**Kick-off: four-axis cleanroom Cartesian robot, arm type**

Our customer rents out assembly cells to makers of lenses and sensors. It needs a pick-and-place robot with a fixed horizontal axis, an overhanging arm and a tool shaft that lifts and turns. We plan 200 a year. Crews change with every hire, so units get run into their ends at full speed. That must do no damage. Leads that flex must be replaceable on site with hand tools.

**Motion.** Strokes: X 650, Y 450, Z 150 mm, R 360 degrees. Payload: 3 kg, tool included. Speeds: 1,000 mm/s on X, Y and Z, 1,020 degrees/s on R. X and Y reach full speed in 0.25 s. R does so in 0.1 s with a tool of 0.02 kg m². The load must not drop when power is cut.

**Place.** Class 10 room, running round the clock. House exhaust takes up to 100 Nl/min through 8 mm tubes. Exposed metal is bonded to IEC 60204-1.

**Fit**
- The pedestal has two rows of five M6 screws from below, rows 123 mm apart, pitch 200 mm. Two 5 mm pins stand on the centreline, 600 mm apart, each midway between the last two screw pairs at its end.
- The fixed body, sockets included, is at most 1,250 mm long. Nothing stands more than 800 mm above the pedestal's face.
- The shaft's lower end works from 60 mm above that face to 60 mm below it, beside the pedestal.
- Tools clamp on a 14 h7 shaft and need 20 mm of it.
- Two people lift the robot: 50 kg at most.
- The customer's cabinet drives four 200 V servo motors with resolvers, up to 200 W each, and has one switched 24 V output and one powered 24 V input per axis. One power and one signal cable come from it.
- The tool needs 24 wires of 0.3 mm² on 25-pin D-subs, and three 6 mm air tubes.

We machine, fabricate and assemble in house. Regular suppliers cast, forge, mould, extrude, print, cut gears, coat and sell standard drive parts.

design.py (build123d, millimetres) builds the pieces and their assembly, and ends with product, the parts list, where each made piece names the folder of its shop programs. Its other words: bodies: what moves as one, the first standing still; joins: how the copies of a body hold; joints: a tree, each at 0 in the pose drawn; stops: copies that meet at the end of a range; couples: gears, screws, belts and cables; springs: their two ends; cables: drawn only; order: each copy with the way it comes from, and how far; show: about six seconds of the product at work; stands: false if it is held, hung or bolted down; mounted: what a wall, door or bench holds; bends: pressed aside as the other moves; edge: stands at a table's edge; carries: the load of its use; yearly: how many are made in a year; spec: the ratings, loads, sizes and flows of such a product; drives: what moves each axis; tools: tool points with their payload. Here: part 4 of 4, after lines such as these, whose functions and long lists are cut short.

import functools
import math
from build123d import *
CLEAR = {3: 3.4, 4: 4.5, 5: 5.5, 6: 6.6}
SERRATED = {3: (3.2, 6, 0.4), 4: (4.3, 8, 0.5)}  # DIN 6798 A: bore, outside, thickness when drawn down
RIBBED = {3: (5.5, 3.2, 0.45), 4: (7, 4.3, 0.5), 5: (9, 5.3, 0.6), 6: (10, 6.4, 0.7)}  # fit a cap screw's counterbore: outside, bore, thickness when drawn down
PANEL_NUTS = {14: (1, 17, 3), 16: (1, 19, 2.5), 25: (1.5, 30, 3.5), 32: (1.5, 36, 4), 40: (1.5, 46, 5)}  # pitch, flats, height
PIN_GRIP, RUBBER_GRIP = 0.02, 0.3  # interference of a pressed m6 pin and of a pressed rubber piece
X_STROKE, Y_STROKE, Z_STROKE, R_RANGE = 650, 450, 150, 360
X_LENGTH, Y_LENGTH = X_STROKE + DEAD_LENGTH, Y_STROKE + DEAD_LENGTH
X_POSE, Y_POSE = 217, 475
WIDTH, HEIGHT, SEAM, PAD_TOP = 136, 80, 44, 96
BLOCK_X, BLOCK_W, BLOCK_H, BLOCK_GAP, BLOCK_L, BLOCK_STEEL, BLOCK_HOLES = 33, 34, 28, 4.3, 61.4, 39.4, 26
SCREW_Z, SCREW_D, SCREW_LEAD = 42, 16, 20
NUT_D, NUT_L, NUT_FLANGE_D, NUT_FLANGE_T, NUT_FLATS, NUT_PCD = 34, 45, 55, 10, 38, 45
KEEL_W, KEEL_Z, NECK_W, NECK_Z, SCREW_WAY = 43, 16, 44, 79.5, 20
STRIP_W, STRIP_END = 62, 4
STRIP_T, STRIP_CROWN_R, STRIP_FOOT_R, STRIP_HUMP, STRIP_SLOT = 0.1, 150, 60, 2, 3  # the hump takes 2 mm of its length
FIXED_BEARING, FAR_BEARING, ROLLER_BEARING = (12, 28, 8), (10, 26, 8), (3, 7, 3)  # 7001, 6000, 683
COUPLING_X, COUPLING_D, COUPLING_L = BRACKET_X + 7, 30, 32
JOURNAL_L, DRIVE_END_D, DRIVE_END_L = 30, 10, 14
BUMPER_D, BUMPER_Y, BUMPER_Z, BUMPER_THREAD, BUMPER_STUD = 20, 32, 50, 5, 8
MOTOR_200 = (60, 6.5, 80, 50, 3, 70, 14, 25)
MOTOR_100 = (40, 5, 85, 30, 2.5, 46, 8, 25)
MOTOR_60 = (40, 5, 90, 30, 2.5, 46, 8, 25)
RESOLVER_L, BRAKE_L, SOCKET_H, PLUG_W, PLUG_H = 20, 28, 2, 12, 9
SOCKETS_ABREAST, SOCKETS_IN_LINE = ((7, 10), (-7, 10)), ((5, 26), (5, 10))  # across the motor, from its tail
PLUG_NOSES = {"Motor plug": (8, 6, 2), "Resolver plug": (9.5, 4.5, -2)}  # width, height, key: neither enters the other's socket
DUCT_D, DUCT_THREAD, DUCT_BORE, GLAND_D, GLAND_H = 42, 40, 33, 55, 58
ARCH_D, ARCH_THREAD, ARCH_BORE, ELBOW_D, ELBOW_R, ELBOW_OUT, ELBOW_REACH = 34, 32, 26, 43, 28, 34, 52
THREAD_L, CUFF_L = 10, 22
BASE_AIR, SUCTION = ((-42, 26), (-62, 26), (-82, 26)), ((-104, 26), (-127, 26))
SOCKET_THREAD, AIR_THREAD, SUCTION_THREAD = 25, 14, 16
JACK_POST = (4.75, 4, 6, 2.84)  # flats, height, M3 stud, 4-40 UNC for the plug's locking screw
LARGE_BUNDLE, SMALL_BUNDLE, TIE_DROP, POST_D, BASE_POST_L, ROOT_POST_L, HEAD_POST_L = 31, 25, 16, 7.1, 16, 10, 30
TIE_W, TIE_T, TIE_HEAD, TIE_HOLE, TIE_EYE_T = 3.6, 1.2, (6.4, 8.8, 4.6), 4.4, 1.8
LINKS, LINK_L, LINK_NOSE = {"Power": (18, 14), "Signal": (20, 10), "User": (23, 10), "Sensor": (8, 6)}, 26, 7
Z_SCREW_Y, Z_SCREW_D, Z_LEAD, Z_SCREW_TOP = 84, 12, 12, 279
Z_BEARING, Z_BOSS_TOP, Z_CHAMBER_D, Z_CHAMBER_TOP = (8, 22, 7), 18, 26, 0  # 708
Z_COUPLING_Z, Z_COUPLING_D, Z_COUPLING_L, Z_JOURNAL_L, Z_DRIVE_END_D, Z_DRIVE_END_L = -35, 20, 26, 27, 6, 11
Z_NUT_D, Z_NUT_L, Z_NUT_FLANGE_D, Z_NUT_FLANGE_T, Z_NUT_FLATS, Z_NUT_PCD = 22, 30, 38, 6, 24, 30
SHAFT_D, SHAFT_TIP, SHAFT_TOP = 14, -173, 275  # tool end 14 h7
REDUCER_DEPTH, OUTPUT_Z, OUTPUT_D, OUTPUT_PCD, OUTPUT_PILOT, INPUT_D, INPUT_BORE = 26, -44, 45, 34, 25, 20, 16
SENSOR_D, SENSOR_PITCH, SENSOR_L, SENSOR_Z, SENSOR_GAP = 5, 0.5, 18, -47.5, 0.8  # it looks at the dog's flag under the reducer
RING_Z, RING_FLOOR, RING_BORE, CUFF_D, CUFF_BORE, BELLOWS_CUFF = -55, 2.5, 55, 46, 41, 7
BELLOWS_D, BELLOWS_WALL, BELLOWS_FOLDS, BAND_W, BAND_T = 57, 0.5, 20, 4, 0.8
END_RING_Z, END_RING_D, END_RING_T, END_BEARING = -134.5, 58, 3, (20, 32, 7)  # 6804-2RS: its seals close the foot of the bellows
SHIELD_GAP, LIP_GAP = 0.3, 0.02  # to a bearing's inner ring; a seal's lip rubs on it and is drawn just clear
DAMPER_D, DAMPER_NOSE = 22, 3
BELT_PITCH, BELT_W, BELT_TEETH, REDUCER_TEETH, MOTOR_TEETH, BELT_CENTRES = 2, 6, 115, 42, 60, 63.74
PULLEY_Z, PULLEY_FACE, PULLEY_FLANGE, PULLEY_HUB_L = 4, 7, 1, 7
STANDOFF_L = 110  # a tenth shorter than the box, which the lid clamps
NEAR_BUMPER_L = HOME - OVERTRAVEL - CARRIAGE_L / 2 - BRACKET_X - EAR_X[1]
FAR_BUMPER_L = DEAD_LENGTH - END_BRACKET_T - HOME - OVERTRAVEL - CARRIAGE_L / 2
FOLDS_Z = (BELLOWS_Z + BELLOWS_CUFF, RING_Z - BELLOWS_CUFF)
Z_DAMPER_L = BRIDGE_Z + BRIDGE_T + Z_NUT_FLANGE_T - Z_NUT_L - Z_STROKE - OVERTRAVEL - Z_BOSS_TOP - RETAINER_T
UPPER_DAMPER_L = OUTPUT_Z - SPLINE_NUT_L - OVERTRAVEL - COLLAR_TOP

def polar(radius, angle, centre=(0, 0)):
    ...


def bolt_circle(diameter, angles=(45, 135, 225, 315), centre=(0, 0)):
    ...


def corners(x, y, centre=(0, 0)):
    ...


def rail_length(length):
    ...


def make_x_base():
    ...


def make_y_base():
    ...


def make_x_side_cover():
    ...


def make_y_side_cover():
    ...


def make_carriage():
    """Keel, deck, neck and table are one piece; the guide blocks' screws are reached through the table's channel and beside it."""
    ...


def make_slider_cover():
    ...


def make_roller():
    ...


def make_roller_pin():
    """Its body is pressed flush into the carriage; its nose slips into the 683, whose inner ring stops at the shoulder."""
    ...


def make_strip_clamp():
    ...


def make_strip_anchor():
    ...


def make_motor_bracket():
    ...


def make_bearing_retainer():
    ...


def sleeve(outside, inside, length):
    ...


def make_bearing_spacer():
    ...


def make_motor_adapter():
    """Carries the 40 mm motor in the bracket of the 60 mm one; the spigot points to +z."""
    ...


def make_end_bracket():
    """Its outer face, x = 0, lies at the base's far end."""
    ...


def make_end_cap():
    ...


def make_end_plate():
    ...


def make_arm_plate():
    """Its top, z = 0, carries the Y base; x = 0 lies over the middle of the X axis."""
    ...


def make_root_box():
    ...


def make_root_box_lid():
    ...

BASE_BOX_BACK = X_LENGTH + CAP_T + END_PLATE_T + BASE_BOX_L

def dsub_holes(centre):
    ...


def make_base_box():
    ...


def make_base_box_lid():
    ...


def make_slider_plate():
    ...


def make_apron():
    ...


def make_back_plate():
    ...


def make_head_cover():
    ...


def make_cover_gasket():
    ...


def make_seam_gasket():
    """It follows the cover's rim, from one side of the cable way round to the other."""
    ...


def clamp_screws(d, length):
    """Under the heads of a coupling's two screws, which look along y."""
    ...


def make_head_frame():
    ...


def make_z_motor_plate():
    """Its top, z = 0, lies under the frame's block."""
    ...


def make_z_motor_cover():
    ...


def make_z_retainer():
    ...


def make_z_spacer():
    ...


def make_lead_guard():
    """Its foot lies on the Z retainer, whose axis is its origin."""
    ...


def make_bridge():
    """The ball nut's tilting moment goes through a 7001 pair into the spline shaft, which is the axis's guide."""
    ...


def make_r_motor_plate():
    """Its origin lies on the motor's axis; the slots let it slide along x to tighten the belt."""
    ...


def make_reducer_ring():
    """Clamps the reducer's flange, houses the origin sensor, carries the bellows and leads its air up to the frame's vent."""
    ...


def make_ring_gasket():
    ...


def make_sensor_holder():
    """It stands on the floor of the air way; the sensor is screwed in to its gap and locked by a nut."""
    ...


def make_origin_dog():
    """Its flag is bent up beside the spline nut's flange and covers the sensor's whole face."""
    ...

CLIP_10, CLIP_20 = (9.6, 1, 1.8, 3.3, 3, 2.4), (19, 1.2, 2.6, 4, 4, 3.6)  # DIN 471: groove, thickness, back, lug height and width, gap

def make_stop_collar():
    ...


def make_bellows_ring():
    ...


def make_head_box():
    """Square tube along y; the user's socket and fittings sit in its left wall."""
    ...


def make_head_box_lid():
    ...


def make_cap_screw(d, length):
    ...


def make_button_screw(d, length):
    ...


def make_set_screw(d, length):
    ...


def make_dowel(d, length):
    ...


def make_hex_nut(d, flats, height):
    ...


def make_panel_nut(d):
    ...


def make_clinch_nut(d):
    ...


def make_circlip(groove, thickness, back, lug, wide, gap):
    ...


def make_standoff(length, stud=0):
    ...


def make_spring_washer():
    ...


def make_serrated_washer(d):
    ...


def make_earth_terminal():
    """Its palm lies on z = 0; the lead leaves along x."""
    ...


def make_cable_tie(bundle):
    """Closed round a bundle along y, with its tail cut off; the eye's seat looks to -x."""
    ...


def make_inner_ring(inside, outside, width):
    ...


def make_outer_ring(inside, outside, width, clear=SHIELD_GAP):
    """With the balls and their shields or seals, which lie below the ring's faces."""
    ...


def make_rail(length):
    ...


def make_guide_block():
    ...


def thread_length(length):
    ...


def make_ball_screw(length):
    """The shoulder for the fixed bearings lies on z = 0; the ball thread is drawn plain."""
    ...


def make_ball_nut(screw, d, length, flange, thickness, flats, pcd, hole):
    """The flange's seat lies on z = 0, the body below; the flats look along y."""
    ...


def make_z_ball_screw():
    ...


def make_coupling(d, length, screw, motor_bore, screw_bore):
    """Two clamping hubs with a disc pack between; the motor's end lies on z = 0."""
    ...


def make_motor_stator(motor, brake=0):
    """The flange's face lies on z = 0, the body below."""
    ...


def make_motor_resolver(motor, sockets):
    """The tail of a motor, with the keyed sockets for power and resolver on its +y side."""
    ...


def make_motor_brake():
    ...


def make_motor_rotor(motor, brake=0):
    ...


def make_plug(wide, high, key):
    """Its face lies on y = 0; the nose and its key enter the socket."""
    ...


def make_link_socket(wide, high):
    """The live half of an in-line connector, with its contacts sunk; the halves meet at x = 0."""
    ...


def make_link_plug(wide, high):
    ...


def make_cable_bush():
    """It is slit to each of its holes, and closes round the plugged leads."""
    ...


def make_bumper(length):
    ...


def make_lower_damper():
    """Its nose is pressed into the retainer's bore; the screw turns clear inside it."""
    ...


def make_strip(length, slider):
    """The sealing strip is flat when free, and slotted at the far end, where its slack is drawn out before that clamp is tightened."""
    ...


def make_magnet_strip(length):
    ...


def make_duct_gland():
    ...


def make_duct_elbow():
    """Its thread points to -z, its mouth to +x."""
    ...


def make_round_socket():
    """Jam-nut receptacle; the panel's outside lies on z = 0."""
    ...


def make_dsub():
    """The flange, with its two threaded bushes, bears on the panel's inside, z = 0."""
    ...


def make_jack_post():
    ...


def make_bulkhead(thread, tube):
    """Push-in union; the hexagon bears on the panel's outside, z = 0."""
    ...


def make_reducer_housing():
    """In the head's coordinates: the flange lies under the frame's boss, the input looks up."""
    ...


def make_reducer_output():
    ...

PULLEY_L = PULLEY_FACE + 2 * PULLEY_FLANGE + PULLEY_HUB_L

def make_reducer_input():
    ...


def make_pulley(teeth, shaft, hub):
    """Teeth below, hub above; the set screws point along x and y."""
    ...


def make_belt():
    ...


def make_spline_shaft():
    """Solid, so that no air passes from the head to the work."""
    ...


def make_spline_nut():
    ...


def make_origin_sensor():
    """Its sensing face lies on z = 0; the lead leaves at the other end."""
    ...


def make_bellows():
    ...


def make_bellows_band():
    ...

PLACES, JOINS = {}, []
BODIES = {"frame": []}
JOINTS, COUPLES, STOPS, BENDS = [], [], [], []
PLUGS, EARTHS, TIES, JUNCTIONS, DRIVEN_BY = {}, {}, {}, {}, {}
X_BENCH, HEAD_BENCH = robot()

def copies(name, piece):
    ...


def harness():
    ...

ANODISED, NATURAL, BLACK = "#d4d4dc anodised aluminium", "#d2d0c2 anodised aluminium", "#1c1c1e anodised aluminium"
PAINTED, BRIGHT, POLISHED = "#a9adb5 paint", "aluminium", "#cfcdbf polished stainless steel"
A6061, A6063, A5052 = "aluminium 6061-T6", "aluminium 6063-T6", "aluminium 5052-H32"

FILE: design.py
def thread(male, d, pitch, start, end):
    return {"male": male, "d": d, "pitch": pitch, "from": list(start), "to": list(end)}


def axial(male, d, pitch, z0, z1, centres=((0, 0),)):
    return [thread(male, d, pitch, (*c, z0), (*c, z1)) for c in centres]


def bought(name, material, finish, grams, threads=None, **more):
    return {"bought": name, "material": material, "finish": finish, "grams": grams, **({"threads": threads} if threads else {}), **more}


def pieces():
    made = {
        "X base": (A6063, ANODISED), "Y base": (A6063, ANODISED), "X side cover": (A6063, ANODISED), "Y side cover": (A6063, ANODISED),
        "Carriage": (A6061, ANODISED), "Slider cover": ("stainless steel 304", POLISHED), "Roller": ("acetal (POM)", "white plastic"),
        "Strip clamp": ("stainless steel 304", "stainless steel"), "Strip anchor": (A6061, BRIGHT), "Motor bracket": (A6061, BRIGHT),
        "Bearing retainer": ("free-cutting steel 11SMnPb30", "blackened steel"), "Bearing spacer": ("free-cutting steel 11SMnPb30", "blackened steel"),
        "Motor adapter": (A6061, BRIGHT), "End bracket": (A6061, BRIGHT), "End cap": (A6061, "#a0a6a5 paint"), "End plate": (A6061, ANODISED),
        "Arm plate": (A6061, ANODISED), "Root box": (A5052, ANODISED), "Root box lid": (A5052, ANODISED), "Base box": (A5052, NATURAL), "Base box lid": (A5052, NATURAL),
        "Slider plate": (A6061, ANODISED), "Apron": (A6061, ANODISED), "Back plate": (A6061, ANODISED), "Head frame": (A6061, PAINTED), "Head cover": ("ABS", "#a9adb5 plastic"),
        "Cover gasket": ("foam", "black foam"), "Z motor plate": (A6061, BLACK), "Z motor cover": ("PA12", PAINTED),
        "Z retainer": ("free-cutting steel 11SMnPb30", "blackened steel"), "Z spacer": ("free-cutting steel 11SMnPb30", "blackened steel"),
        "Bridge": (A6061, BRIGHT), "R motor plate": (A6061, BRIGHT), "Reducer ring": (A6061, NATURAL), "Origin dog": ("stainless steel 430", "stainless steel"),
        "Stop collar": ("stainless steel 303", "stainless steel"), "Bellows ring": (A6061, BLACK), "Head box": (A6063, PAINTED), "Head box lid": (A5052, PAINTED),
        "Roller pin": ("stainless steel 303", "stainless steel"), "Lead guard": (A5052, BRIGHT), "Sensor holder": (A6061, BRIGHT), "Seam gasket": ("foam", "grey foam"), "Ring gasket": ("foam", "grey foam")}
    out = {name: {"folder": name.lower().replace(" ", "_"), "material": material, "finish": finish} for name, (material, finish) in made.items()}
    for axis, length in (("X", X_LENGTH), ("Y", Y_LENGTH)):
        # The strip mill slits, edge-rounds, cuts and punches the sealing strip; it is thinner than a shop's laser cuts.
        out[f"{axis} strip"] = bought(f"magnetic stainless sealing strip {STRIP_W} x {STRIP_T}, {length - 2 * STRIP_END + STRIP_HUMP} long, one end punched, one slotted", "stainless spring steel", "stainless steel", round(0.048 * length), flexible=True)
        rail, screw = f"profile rail 15 with two carriages, {rail_length(length)} long, 11.4 kN", f"ball screw and nut 16 x 20, root 13.7 or more, for 3000 rpm, C7, thread {thread_length(length)} long"
        out[f"{axis} rail"] = bought(rail, "bearing steel", "ground steel", round(1.45 * rail_length(length)))
        out[f"{axis} guide block"] = bought(rail, "bearing steel", "ground steel", 180, axial(False, 4, 0.7, BLOCK_H, BLOCK_H - 5, corners(BLOCK_HOLES / 2, BLOCK_HOLES / 2)))
        out[f"{axis} ball screw"] = bought(screw, "bearing steel", "bright steel", round(1.42 * thread_length(length)) + 40,
                                           axial(True, SCREW_D, SCREW_LEAD, 0, thread_length(length)) + axial(True, 12, 1, -JOURNAL_L, -20))
        out[f"{axis} ball nut"] = bought(screw, "bearing steel", "grey steel", 290, axial(False, SCREW_D, SCREW_LEAD, NUT_FLANGE_T - NUT_L, NUT_FLANGE_T))
        out[f"{axis} magnet strip"] = bought(f"rubber magnet strip 5 x 1.5, {length} long", "rubber magnet", "#3a3532 rubber", round(0.027 * length))
    for axis, name, grams in (("X", "200 W, 200 V, 0.64 N m, 60 flange", (620, 110, 170)), ("Y", "100 W, 200 V, 0.32 N m, 40 flange", (350, 60, 90)),
                              ("Z", "60 W, 200 V, 0.19 N m, 40 flange, with 24 V holding brake of 0.3 N m", (260, 60, 70)), ("R", "100 W, 200 V, 0.32 N m, 6000 rpm, 40 flange", (350, 60, 90))):
        for part, finish, weight in zip(("stator", "resolver", "rotor"), ("#4a4d52 paint", "black plastic", "bright steel"), grams):
            out[f"{axis} motor {part}"] = bought(f"AC servo motor with resolver, {name}", "steel", finish, weight)
    out["Z motor brake"] = {**out["Z motor stator"], "finish": "grey steel", "grams": 170}
    for kind, name, grams in (("7001", "angular contact ball bearing 7001, 12 x 28 x 8", 24), ("708", "angular contact ball bearing 708, 8 x 22 x 7", 12),
                              ("6804", "deep groove ball bearing 6804-2RS, 20 x 32 x 7, two contact seals, low-dust grease", 18),
                              ("6000", "BEARING 6000", 19), ("683", "BEARING 683", 0.45)):
        for ring, share in (("inner", 0.3), ("outer", 0.7)):
            out[f"Bearing {kind} {ring} ring"] = bought(name, "bearing steel", "bright steel", round(grams * share, 2))
    for name in PLACES:
        kind, _, size = name.rpartition(" ")
        standard = {"Screw": "ISO4762", "Button screw": "ISO7380", "Set screw": "ISO4026", "Dowel": "ISO2338", "Nut": "ISO4032", "Clinch nut": "CLINCH", "Clinch standoff": "STANDOFF"}.get(kind)
        if standard:
            out[name] = {"bought": f"{standard} {size}", "finish": "blackened steel" if kind in ("Screw", "Set screw") else "stainless steel"}
    for d, (pitch, flats, high) in PANEL_NUTS.items():
        out[f"Locknut M{d}"] = bought(f"hex lock nut M{d}x{pitch:g}, {flats} across flats, {high:g} high", "brass", "nickel", round(0.0057 * high * (flats ** 2 * 1.29 - d * d * 1.17), 1), axial(False, d, pitch, 0, high))
    z_screw, spline = "ball screw and nut 12 x 12, C7, thread 261 long", f"ball spline 14 with flanged nut, solid shaft {SHAFT_TOP - SHAFT_TIP} long"
    reducer = f"strain wave reducer, size 14, 50 to 1, 5.4 N m, hollow input with a special bore of {INPUT_BORE}"

    def pulley_threads(shaft, hub):
        return [thread(False, 3, 0.5, (*polar(shaft / 2, a), PULLEY_L - PULLEY_HUB_L / 2), (*polar(hub / 2, a), PULLEY_L - PULLEY_HUB_L / 2)) for a in (0, 90)]

    def clamp_threads(d, length, screw, pitch):
        return [thread(False, screw, pitch, (x, -0.4, z), (x, -0.37 * d, z)) for x, _, z in clamp_screws(d, length)]

    bellows = "urethane bellows 57 x 46 with two cuffs, 160 stroke, low dust"
    out.update({
        "Earth screw": {"bought": "ISO7380 M3x5", "finish": "stainless steel"},
        "Locknut M12": bought("self-locking thin nut M12x1, all metal, 18 across flats, 6 high", "steel", "zinc steel", 8, axial(False, 12, 1, 0, 6)),
        "Locknut M8": bought("self-locking thin nut M8x1, all metal, 13 across flats, 4 high", "steel", "zinc steel", 3, axial(False, 8, 1, 0, 4)),
        "Earth terminal": bought("bare ring terminal 2.5 mm2, M4", "copper, tinned", "tin", 1.2),
        "Spring washer": bought("spring lock washer M4, DIN 127 B, 4.1 x 7.6 x 0.9", "zinc steel", "zinc steel", 0.19),
        **{f"Serrated washer M{d}": bought(f"serrated lock washer DIN 6798 A, {hole} x {outside} x {thick}", "spring steel", "zinc steel", round(0.009 * d * d, 2)) for d, (hole, outside, thick) in SERRATED.items()},
        **{f"Ribbed washer M{d}": bought(f"ribbed lock washer for cap screws M{d}, {hole} x {outside} x {thick}", "spring steel", "zinc steel", round(0.007 * d * d, 2)) for d, (outside, hole, thick) in RIBBED.items()},
        **{f"{kind} link {half}": bought(f"in-line connector pair, keyed and latching, {rating}", "PA66", "#e6e2d4 plastic", round(0.02 * math.prod(LINKS[kind]), 1))
           for kind, rating in (("Power", "12 poles with leading earth, 600 V 9 A"), ("Signal", "18 poles, 60 V 2 A"), ("User", "26 poles, 60 V 2 A"), ("Sensor", "3 poles, 60 V 2 A")) for half in ("socket", "plug")},
        **{f"{size} cable tie": bought(f"nylon tie with M4 screw eye, {TIE_W} wide, 180 N, closed to {d}", "PA66", "natural white nylon", 0.8) for size, d in (("Large", LARGE_BUNDLE), ("Small", SMALL_BUNDLE))},
        "Tie standoff": bought(f"hexagon standoff M4 x {HEAD_POST_L}, female-female, 7 across flats, brass", "brass", "brass", 9,
                               axial(False, 4, 0.7, 0, 10) + axial(False, 4, 0.7, HEAD_POST_L, HEAD_POST_L - 10)),
        "Circlip 10": bought("shaft circlip DIN 471 10 x 1, groove 9.6 x 1.1", "spring steel", "blackened spring steel", 0.4, flexible=True),
        "Circlip 20": bought("shaft circlip DIN 471 20 x 1.2, groove 19 x 1.3", "spring steel", "blackened spring steel", 1.3, flexible=True),
        "X coupling": bought("clamping disc coupling 30 x 32, bores 14 and 10, 4 N m", "aluminium", "aluminium", 50, clamp_threads(COUPLING_D, COUPLING_L, 3, 0.5)),
        "Y coupling": bought("clamping disc coupling 30 x 32, bores 8 and 10, 4 N m", "aluminium", "aluminium", 55, clamp_threads(COUPLING_D, COUPLING_L, 3, 0.5)),
        "Z coupling": bought("clamping disc coupling 20 x 26, bores 8 and 6, 1 N m", "aluminium", "aluminium", 19, clamp_threads(Z_COUPLING_D, Z_COUPLING_L, 2.5, 0.45)),
        "Motor plug": bought("keyed motor plug, 6 poles, 250 V 5 A, latching", "PBT", "#e6e2d4 plastic", 3),
        "Resolver plug": bought("keyed resolver plug, 7 poles, 60 V 1 A, latching", "PBT", "#2a2a2c plastic", 3),
        "Cable bush": bought("split rubber grommet for a 21 x 13 slot and two 5 mm leads", "rubber", "black rubber", 2.5),
        **{f"{end} bumper": bought(f"urethane bumper {BUMPER_D} x {length:g}, 90 Shore A, with M5 stud", "polyurethane rubber", "#d9a520 rubber", round(0.37 * length + 2), axial(True, BUMPER_THREAD, 0.8, 0, -BUMPER_STUD))
           for end, length in (("Near", NEAR_BUMPER_L), ("Far", FAR_BUMPER_L))},
        "Lower damper": bought(f"urethane damper sleeve 22 x 14 x {Z_DAMPER_L} with a nose for an 18 mm hole, 90 Shore A", "polyurethane rubber", "#e3d34a rubber", 16),
        "Upper damper": bought(f"urethane damper sleeve 22 x {UPPER_DAMPER_L} for a 14 mm shaft, 90 Shore A", "polyurethane rubber", "#e3d34a rubber", 6),
        "Duct gland": bought("straight conduit fitting for 42 mm corrugated duct, M40x1.5, with gasket", "PA6", "#1b1b1b plastic", 60, axial(True, DUCT_THREAD, 1.5, 0, -THREAD_L)),
        "Duct elbow": bought("90 degree conduit fitting for 34 mm corrugated duct, M32x1.5, with gasket", "PA6", "#1b1b1b plastic", 45, axial(True, ARCH_THREAD, 1.5, 0, -THREAD_L)),
        "Power socket": bought("keyed round connector, motor power, brake and leading earth contacts, 18 poles, 250 V 7.5 A", "brass", "nickel", 45, axial(True, SOCKET_THREAD, 1.5, 0, -14)),
        "Signal socket": bought("keyed round connector, resolvers and origin sensor, 32 poles, 60 V 2 A", "brass", "nickel", 45, axial(True, SOCKET_THREAD, 1.5, 0, -14)),
        "User socket": bought("D-sub connector, 25 poles, female, with M3 bushes", "steel", "nickel", 12, axial(False, 3, 0.5, 0, -5, dsub_holes((0, 0)))),
        "Jack post": bought("D-sub jack post, 4-40 UNC female, M3 x 6 stud, 4.75 across flats", "brass", "nickel", 0.8, axial(True, 3, 0.5, 0, -JACK_POST[2])),
        "Air fitting": bought("push-in bulkhead union, 6 mm tube, M14x1, 10 bar", "brass", "nickel", 18, axial(True, AIR_THREAD, 1, 0, -12)),
        "Suction fitting": bought("push-in bulkhead union, 8 mm tube, M16x1, for suction", "brass", "nickel", 24, axial(True, SUCTION_THREAD, 1, 0, -12)),
        "Standoff": bought(f"male-female hexagon standoff M4 x {STANDOFF_L} + 8, 7 across flats, aluminium", "aluminium", "aluminium", 13,
                           axial(True, 4, 0.7, 0, -8) + axial(False, 4, 0.7, STANDOFF_L, STANDOFF_L - 10)),
        "Z ball screw": bought(z_screw, "bearing steel", "bright steel", 220, axial(True, Z_SCREW_D, Z_LEAD, 0, Z_SCREW_TOP - Z_BOSS_TOP) + axial(True, 8, 1, -Z_JOURNAL_L, -19)),
        "Z ball nut": bought(z_screw, "bearing steel", "grey steel", 85, axial(False, Z_SCREW_D, Z_LEAD, Z_NUT_FLANGE_T - Z_NUT_L, Z_NUT_FLANGE_T)),
        "Spline shaft": bought(spline, "bearing steel", "ground steel", 535, axial(True, 12, 1, SHAFT_TOP, SHAFT_TOP - 10)),
        "Spline nut": bought(spline, "bearing steel", "grey steel", 170),
        "Reducer housing": bought(reducer, "alloy steel", "grey steel", 450),
        "Reducer output": bought(reducer, "alloy steel", "bright steel", 160, axial(False, 3, 0.5, OUTPUT_Z, OUTPUT_Z + 6, bolt_circle(OUTPUT_PCD))),
        "Reducer input": bought(reducer, "alloy steel", "bright steel", 90),
        "Reducer pulley": bought("timing pulley GT2, 42 teeth, 6 mm belt, bore 20", "aluminium 6061", "aluminium", 13, pulley_threads(INPUT_D, 28)),
        "Motor pulley": bought("timing pulley GT2, 60 teeth, 6 mm belt, bore 8", "aluminium 6061", "aluminium", 31, pulley_threads(MOTOR_100[6], 18)),
        "Timing belt": bought("timing belt round-tooth 2 mm, 6 wide, endless, 230 long, 115 teeth", "rubber", "black rubber", 2, flexible=True),
        "Origin sensor": bought("inductive proximity sensor M5x0.5, flush, 1.5 mm, 24 V NPN, with lead and plug", "stainless steel", "stainless steel", 3, axial(True, SENSOR_D, SENSOR_PITCH, 0, SENSOR_L)),
        "Sensor nut": bought("hex lock nut M5x0.5, 7 across flats, 2.5 high", "brass", "nickel", 0.5, axial(False, SENSOR_D, SENSOR_PITCH, 0, 2.5)),
        "Bellows": bought(bellows, "polyurethane rubber", "#d3cb45 rubber", 26, flexible=True),
        "Bellows cuff": bought(bellows, "polyurethane rubber", "#d3cb45 rubber", 1, flexible=True),
        "Bellows band": bought("band clamp for 47 mm, 4 wide", "PA6", "#151515 plastic", 2, flexible=True)})
    return out


if __name__ == "__main__":
    assembly = Compound(children=[
        *copies("X base", make_x_base()),  # X base
        *copies("X rail", make_rail(X_LENGTH)),  # X rail
        *copies("X guide block", make_guide_block()),  # X guide block
        *copies("Carriage", make_carriage()),  # Carriage
        *copies("Motor bracket", make_motor_bracket()),  # Motor bracket
        *copies("Bearing 7001 inner ring", make_inner_ring(*FIXED_BEARING)),  # Bearing 7001 inner ring
        *copies("Bearing 7001 outer ring", make_outer_ring(*FIXED_BEARING)),  # Bearing 7001 outer ring
        *copies("Bearing retainer", make_bearing_retainer()),  # Bearing retainer
        *copies("Near bumper", make_bumper(NEAR_BUMPER_L)),  # Near bumper
        *copies("Far bumper", make_bumper(FAR_BUMPER_L)),  # Far bumper
        *copies("X ball screw", make_ball_screw(X_LENGTH)),  # X ball screw
        *copies("X ball nut", make_ball_nut(SCREW_D, NUT_D, NUT_L, NUT_FLANGE_D, NUT_FLANGE_T, NUT_FLATS, NUT_PCD, CLEAR[5])),  # X ball nut
        *copies("Bearing spacer", make_bearing_spacer()),  # Bearing spacer
        *copies("Locknut M12", make_hex_nut(12, 18, 6)),  # Locknut M12
        *copies("End bracket", make_end_bracket()),  # End bracket
        *copies("Bearing 6000 inner ring", make_inner_ring(*FAR_BEARING)),  # Bearing 6000 inner ring
        *copies("Bearing 6000 outer ring", make_outer_ring(*FAR_BEARING)),  # Bearing 6000 outer ring
        *copies("Circlip 10", make_circlip(*CLIP_10)),  # Circlip 10
        *copies("X coupling", make_coupling(COUPLING_D, COUPLING_L, 3, MOTOR_200[6], DRIVE_END_D)),  # X coupling
        *copies("X motor stator", make_motor_stator(MOTOR_200)),  # X motor stator
        *copies("X motor resolver", make_motor_resolver(MOTOR_200, SOCKETS_ABREAST)),  # X motor resolver
        *copies("X motor rotor", make_motor_rotor(MOTOR_200)),  # X motor rotor
        *copies("End plate", make_end_plate()),  # End plate
        *copies("Strip anchor", make_strip_anchor()),  # Strip anchor
        *copies("Base box", make_base_box()),  # Base box
        *copies("Power socket", make_round_socket()),  # Power socket
        *copies("Signal socket", make_round_socket()),  # Signal socket
        *copies("Air fitting", make_bulkhead(AIR_THREAD, 6)),  # Air fitting
        *copies("Suction fitting", make_bulkhead(SUCTION_THREAD, 8)),  # Suction fitting
        *copies("User socket", make_dsub()),  # User socket
        *copies("Jack post", make_jack_post()),  # Jack post
        *copies("Motor plug", make_plug(*PLUG_NOSES["Motor plug"])),  # Motor plug
        *copies("Resolver plug", make_plug(*PLUG_NOSES["Resolver plug"])),  # Resolver plug
        *copies("X side cover", make_x_side_cover()),  # X side cover
        *copies("X magnet strip", make_magnet_strip(X_LENGTH)),  # X magnet strip
        *copies("Roller", make_roller()),  # Roller
        *copies("Bearing 683 inner ring", make_inner_ring(*ROLLER_BEARING)),  # Bearing 683 inner ring
        *copies("Bearing 683 outer ring", make_outer_ring(*ROLLER_BEARING)),  # Bearing 683 outer ring
        *copies("Roller pin", make_roller_pin()),  # Roller pin
        *copies("X strip", make_strip(X_LENGTH, X_POSE)),  # X strip
        *copies("Strip clamp", make_strip_clamp()),  # Strip clamp
        *copies("Slider cover", make_slider_cover()),  # Slider cover
        *copies("End cap", make_end_cap()),  # End cap
        *copies("Earth screw", make_button_screw(3, 5)),  # Earth screw
        *copies("Arm plate", make_arm_plate()),  # Arm plate
        *copies("Y base", make_y_base()),  # Y base
        *copies("Y rail", make_rail(Y_LENGTH)),  # Y rail
        *copies("Y guide block", make_guide_block()),  # Y guide block
        *copies("Y ball screw", make_ball_screw(Y_LENGTH)),  # Y ball screw
        *copies("Y ball nut", make_ball_nut(SCREW_D, NUT_D, NUT_L, NUT_FLANGE_D, NUT_FLANGE_T, NUT_FLATS, NUT_PCD, CLEAR[5])),  # Y ball nut
        *copies("Y coupling", make_coupling(COUPLING_D, COUPLING_L, 3, MOTOR_100[6], DRIVE_END_D)),  # Y coupling
        *copies("Motor adapter", make_motor_adapter()),  # Motor adapter
        *copies("Y motor stator", make_motor_stator(MOTOR_100)),  # Y motor stator
        *copies("Y motor resolver", make_motor_resolver(MOTOR_100, SOCKETS_ABREAST)),  # Y motor resolver
        *copies("Y motor rotor", make_motor_rotor(MOTOR_100)),  # Y motor rotor
        *copies("Root box", make_root_box()),  # Root box
        *copies("Duct gland", make_duct_gland()),  # Duct gland
        *copies("Duct elbow", make_duct_elbow()),  # Duct elbow
        *copies("Y side cover", make_y_side_cover()),  # Y side cover
        *copies("Y magnet strip", make_magnet_strip(Y_LENGTH)),  # Y magnet strip
        *copies("Y strip", make_strip(Y_LENGTH, Y_POSE)),  # Y strip
        *copies("Root box lid", make_root_box_lid()),  # Root box lid
        *copies("Head frame", make_head_frame()),  # Head frame
        *copies("Reducer housing", make_reducer_housing()),  # Reducer housing
        *copies("Reducer output", make_reducer_output()),  # Reducer output
        *copies("Reducer input", make_reducer_input()),  # Reducer input
        *copies("Spline nut", make_spline_nut()),  # Spline nut
        *copies("Origin dog", make_origin_dog()),  # Origin dog
        *copies("Reducer ring", make_reducer_ring()),  # Reducer ring
        *copies("Ring gasket", make_ring_gasket()),  # Ring gasket
        *copies("Sensor holder", make_sensor_holder()),  # Sensor holder
        *copies("Origin sensor", make_origin_sensor()),  # Origin sensor
        *copies("Sensor nut", make_hex_nut(SENSOR_D, 7, 2.5)),  # Sensor nut
        *copies("Reducer pulley", make_pulley(REDUCER_TEETH, INPUT_D, 28)),  # Reducer pulley
        *copies("R motor plate", make_r_motor_plate()),  # R motor plate
        *copies("R motor stator", make_motor_stator(MOTOR_100)),  # R motor stator
        *copies("R motor resolver", make_motor_resolver(MOTOR_100, SOCKETS_IN_LINE)),  # R motor resolver
        *copies("R motor rotor", make_motor_rotor(MOTOR_100)),  # R motor rotor
        *copies("Motor pulley", make_pulley(MOTOR_TEETH, MOTOR_100[6], 18)),  # Motor pulley
        *copies("Timing belt", make_belt()),  # Timing belt
        *copies("Bearing 708 inner ring", make_inner_ring(*Z_BEARING)),  # Bearing 708 inner ring
        *copies("Bearing 708 outer ring", make_outer_ring(*Z_BEARING)),  # Bearing 708 outer ring
        *copies("Z retainer", make_z_retainer()),  # Z retainer
        *copies("Lead guard", make_lead_guard()),  # Lead guard
        *copies("Lower damper", make_lower_damper()),  # Lower damper
        *copies("Z ball screw", make_z_ball_screw()),  # Z ball screw
        *copies("Z spacer", make_z_spacer()),  # Z spacer
        *copies("Locknut M8", make_hex_nut(8, 13, 4)),  # Locknut M8
        *copies("Z coupling", make_coupling(Z_COUPLING_D, Z_COUPLING_L, 2.5, MOTOR_60[6], Z_DRIVE_END_D)),  # Z coupling
        *copies("Z motor plate", make_z_motor_plate()),  # Z motor plate
        *copies("Cable bush", make_cable_bush()),  # Cable bush
        *copies("Z motor stator", make_motor_stator(MOTOR_60, BRAKE_L)),  # Z motor stator
        *copies("Z motor resolver", make_motor_resolver(MOTOR_60, SOCKETS_ABREAST)),  # Z motor resolver
        *copies("Z motor brake", make_motor_brake()),  # Z motor brake
        *copies("Z motor rotor", make_motor_rotor(MOTOR_60, BRAKE_L)),  # Z motor rotor
        *copies("Spline shaft", make_spline_shaft()),  # Spline shaft
        *copies("Bridge", make_bridge()),  # Bridge
        *copies("Z ball nut", make_ball_nut(Z_SCREW_D, Z_NUT_D, Z_NUT_L, Z_NUT_FLANGE_D, Z_NUT_FLANGE_T, Z_NUT_FLATS, Z_NUT_PCD, CLEAR[3])),  # Z ball nut
        *copies("Bellows", make_bellows()),  # Bellows
        *copies("Bellows cuff", sleeve(CUFF_D + 2 * BELLOWS_WALL, CUFF_D - 0.08, BELLOWS_CUFF)),  # Bellows cuff
        *copies("Stop collar", make_stop_collar()),  # Stop collar
        *copies("Bellows ring", make_bellows_ring()),  # Bellows ring
        *copies("Bearing 6804 inner ring", make_inner_ring(*END_BEARING)),  # Bearing 6804 inner ring
        *copies("Bearing 6804 outer ring", make_outer_ring(*END_BEARING, LIP_GAP)),  # Bearing 6804 outer ring
        *copies("Circlip 20", make_circlip(*CLIP_20)),  # Circlip 20
        *copies("Upper damper", sleeve(DAMPER_D, SHAFT_D - RUBBER_GRIP, UPPER_DAMPER_L)),  # Upper damper
        *copies("Bellows band", make_bellows_band()),  # Bellows band
        *copies("Back plate", make_back_plate()),  # Back plate
        *copies("Slider plate", make_slider_plate()),  # Slider plate
        *copies("Apron", make_apron()),  # Apron
        *copies("Z motor cover", make_z_motor_cover()),  # Z motor cover
        *copies("Seam gasket", make_seam_gasket()),  # Seam gasket
        *copies("Cover gasket", make_cover_gasket()),  # Cover gasket
        *copies("Head cover", make_head_cover()),  # Head cover
        *copies("Standoff", make_standoff(STANDOFF_L, 8)),  # Standoff
        *copies("Tie standoff", make_standoff(HEAD_POST_L)),  # Tie standoff
        *copies("Clinch standoff M4x10", sleeve(POST_D, 4, ROOT_POST_L)),  # Clinch standoff M4x10
        *copies("Clinch standoff M4x16", sleeve(POST_D, 4, BASE_POST_L)),  # Clinch standoff M4x16
        *copies("Large cable tie", make_cable_tie(LARGE_BUNDLE)),  # Large cable tie
        *copies("Small cable tie", make_cable_tie(SMALL_BUNDLE)),  # Small cable tie
        *copies("Power link socket", make_link_socket(*LINKS["Power"])),  # Power link socket
        *copies("Power link plug", make_link_plug(*LINKS["Power"])),  # Power link plug
        *copies("Signal link socket", make_link_socket(*LINKS["Signal"])),  # Signal link socket
        *copies("Signal link plug", make_link_plug(*LINKS["Signal"])),  # Signal link plug
        *copies("User link socket", make_link_socket(*LINKS["User"])),  # User link socket
        *copies("User link plug", make_link_plug(*LINKS["User"])),  # User link plug
        *copies("Sensor link socket", make_link_socket(*LINKS["Sensor"])),  # Sensor link socket
        *copies("Sensor link plug", make_link_plug(*LINKS["Sensor"])),  # Sensor link plug
        *copies("Earth terminal", make_earth_terminal()),  # Earth terminal
        *copies("Serrated washer M3", make_serrated_washer(3)),  # Serrated washer M3
        *copies("Serrated washer M4", make_serrated_washer(4)),  # Serrated washer M4
        *copies("Ribbed washer M3", sleeve(*RIBBED[3])),  # Ribbed washer M3
        *copies("Ribbed washer M4", sleeve(*RIBBED[4])),  # Ribbed washer M4
        *copies("Ribbed washer M5", sleeve(*RIBBED[5])),  # Ribbed washer M5
        *copies("Ribbed washer M6", sleeve(*RIBBED[6])),  # Ribbed washer M6
        *copies("Spring washer", make_spring_washer()),  # Spring washer
        *copies("Nut M4", make_hex_nut(4, 7, 3.2)),  # Nut M4
        *copies("Head box", make_head_box()),  # Head box
        *copies("Head box lid", make_head_box_lid()),  # Head box lid
        *copies("Base box lid", make_base_box_lid()),  # Base box lid
        *copies("Button screw M3x10", make_button_screw(3, 10)),  # Button screw M3x10
        *copies("Button screw M3x6", make_button_screw(3, 6)),  # Button screw M3x6
        *copies("Button screw M3x8", make_button_screw(3, 8)),  # Button screw M3x8
        *copies("Clinch nut M3", make_clinch_nut(3)),  # Clinch nut M3
        *copies("Clinch nut M4", make_clinch_nut(4)),  # Clinch nut M4
        *copies("Dowel 4x12", make_dowel(4, 12)),  # Dowel 4x12
        *copies("Dowel 5x16", make_dowel(5, 16)),  # Dowel 5x16
        *copies("Locknut M14", make_panel_nut(14)),  # Locknut M14
        *copies("Locknut M16", make_panel_nut(16)),  # Locknut M16
        *copies("Locknut M25", make_panel_nut(25)),  # Locknut M25
        *copies("Locknut M32", make_panel_nut(32)),  # Locknut M32
        *copies("Locknut M40", make_panel_nut(40)),  # Locknut M40
        *copies("Screw M2.5x8", make_cap_screw(2.5, 8)),  # Screw M2.5x8
        *copies("Screw M3x10", make_cap_screw(3, 10)),  # Screw M3x10
        *copies("Screw M3x12", make_cap_screw(3, 12)),  # Screw M3x12
        *copies("Screw M3x20", make_cap_screw(3, 20)),  # Screw M3x20
        *copies("Screw M3x30", make_cap_screw(3, 30)),  # Screw M3x30
        *copies("Screw M3x40", make_cap_screw(3, 40)),  # Screw M3x40
        *copies("Screw M4x10", make_cap_screw(4, 10)),  # Screw M4x10
        *copies("Screw M4x12", make_cap_screw(4, 12)),  # Screw M4x12
        *copies("Screw M4x14", make_cap_screw(4, 14)),  # Screw M4x14
        *copies("Screw M4x16", make_cap_screw(4, 16)),  # Screw M4x16
        *copies("Screw M4x22", make_cap_screw(4, 22)),  # Screw M4x22
        *copies("Screw M5x12", make_cap_screw(5, 12)),  # Screw M5x12
        *copies("Screw M5x16", make_cap_screw(5, 16)),  # Screw M5x16
        *copies("Screw M5x20", make_cap_screw(5, 20)),  # Screw M5x20
        *copies("Screw M6x12", make_cap_screw(6, 12)),  # Screw M6x12
        *copies("Screw M6x20", make_cap_screw(6, 20)),  # Screw M6x20
        *copies("Screw M6x30", make_cap_screw(6, 30)),  # Screw M6x30
        *copies("Set screw M3x4", make_set_screw(3, 4)),  # Set screw M3x4
        *copies("Set screw M5x20", make_set_screw(5, 20)),  # Set screw M5x20
        *copies("Set screw M6x6", make_set_screw(6, 6)),  # Set screw M6x6
    ])

# Supply: the controller, in its own cabinet on 200 to 230 V and 1000 VA, holds the breaker and fuses, the four drivers, the brake output and the stop circuit,
# which cuts all motor power and lets the brake close. Its robot cables plug into the base box.
#   Power socket, 200 V three-phase and earth, 0.75 mm2 leads of 5 mm (7.5 A):
#     driver 1 to the X motor, 1.8 A (5.4 peak); driver 2 to the Y motor, 1 A (3 peak), through the tall duct;
#     driver 3 to the Z motor, 0.7 A (2.1 peak), and driver 4 to the R motor, 1 A (3 peak), through both ducts;
#     24 V 0.3 A from the brake output to the Z brake, in the Z motor's lead;
#     protective earth to each motor in its lead, and by three green and yellow leads of 2.5 mm2 to the X axis, the Y axis and the head, with a link to its painted box;
#     serrated washers carry it on to the bases and the lids, and ribbed ones to the coated pieces screwed to bases and head.
#   Signal socket: one screened 6-core lead of 5 mm from each driver's resolver input (7 V, 50 mA) to its motor;
#     24 V 15 mA and the origin input to the R sensor, by a 3-core lead of 2.5 mm.
#   User sockets: 24 cores of 0.3 mm2 and frame ground on pin 25, in one cable of 8 mm; three air tubes of 6 mm.
#   The head's leads and the user's cable are parted by in-line connectors in the root box, and the motor and sensor leads again in the head box.
#   Suction: 45 Nl/min at each fitting. The first draws on the base box and the axis bodies, the second on the head, by an 8 mm tube through both ducts.
#     The head's seams are sealed: what the bellows drives out beyond that goes back through the arched duct into the Y body.
product = {
    "name": "Cleanroom Cartesian robot, four axes",
    "yearly": 200,
    "pieces": pieces(),
    "bodies": BODIES,
    "joins": JOINS,
    "joints": sorted(JOINTS, key=lambda joint: joint["name"] not in DRIVEN_BY),  # the four axes first
    "couples": COUPLES,
    "stops": STOPS,
    "bends": BENDS,
    "springs": [{"copy": "Bellows-1", "from": ["Y slider", HEAD_BENCH.point((0, 0, FOLDS_Z[1]))], "to": ["Z bridge", HEAD_BENCH.point((0, 0, FOLDS_Z[0]))]}],
    "drives": [{"joint": "X", "by": DRIVEN_BY["X"], "rated": 170, "peak": 510, "speed": 1000, "brake": False},
               {"joint": "Y", "by": DRIVEN_BY["Y"], "rated": 84, "peak": 250, "speed": 1000, "brake": False},
               {"joint": "Z", "by": DRIVEN_BY["Z"], "rated": 85, "peak": 255, "speed": 1000, "brake": True},
               {"joint": "R", "by": DRIVEN_BY["R"], "rated": 5.4, "peak": 18, "speed": 1020, "brake": False}],
    "tools": [{"on": "Spline shaft-1", "at": HEAD_BENCH.point((0, 0, SHAFT_TIP)), "payload_kg": 3}],
    "carries": [{"on": ["Spline shaft-1"], "newtons": 30}],
    "cables": harness(),
    "order": X_BENCH.steps,
    "stands": False,
    "mounted": ["X base-1"],
    "edge": [1, 0, WIDTH / 2 + 10],  # it is bolted to a pedestal, beside which the shaft reaches below the base
    "show": [{"move": {"X": 150, "Y": 140}, "seconds": 0.9}, {"move": {"Z": -Z_STROKE}, "seconds": 0.5}, {"move": {"Z": 0}, "seconds": 0.5},
             {"move": {"X": 480, "Y": -140, "R": 180}, "seconds": 1.4}, {"move": {"Z": -120}, "seconds": 0.5}, {"move": {"R": 90}, "seconds": 0.4},
             {"move": {"Z": 0}, "seconds": 0.5}, {"move": {"X": 0, "Y": 0, "R": 0}, "seconds": 1.4}],
    "spec": {"grams": 39000,
             "volts": 200, "watts": 460,
             "flows": [{"of": "air", "bar": -0.01, "bore": 8,  # the suction, from the inside of the X axis to its fitting
                        "in": X_BENCH.point((X_LENGTH / 2, 0, KEEL_Z)), "out": [SUCTION[0][0], BASE_BOX_BACK + 8, SUCTION[0][1]]}]},
}
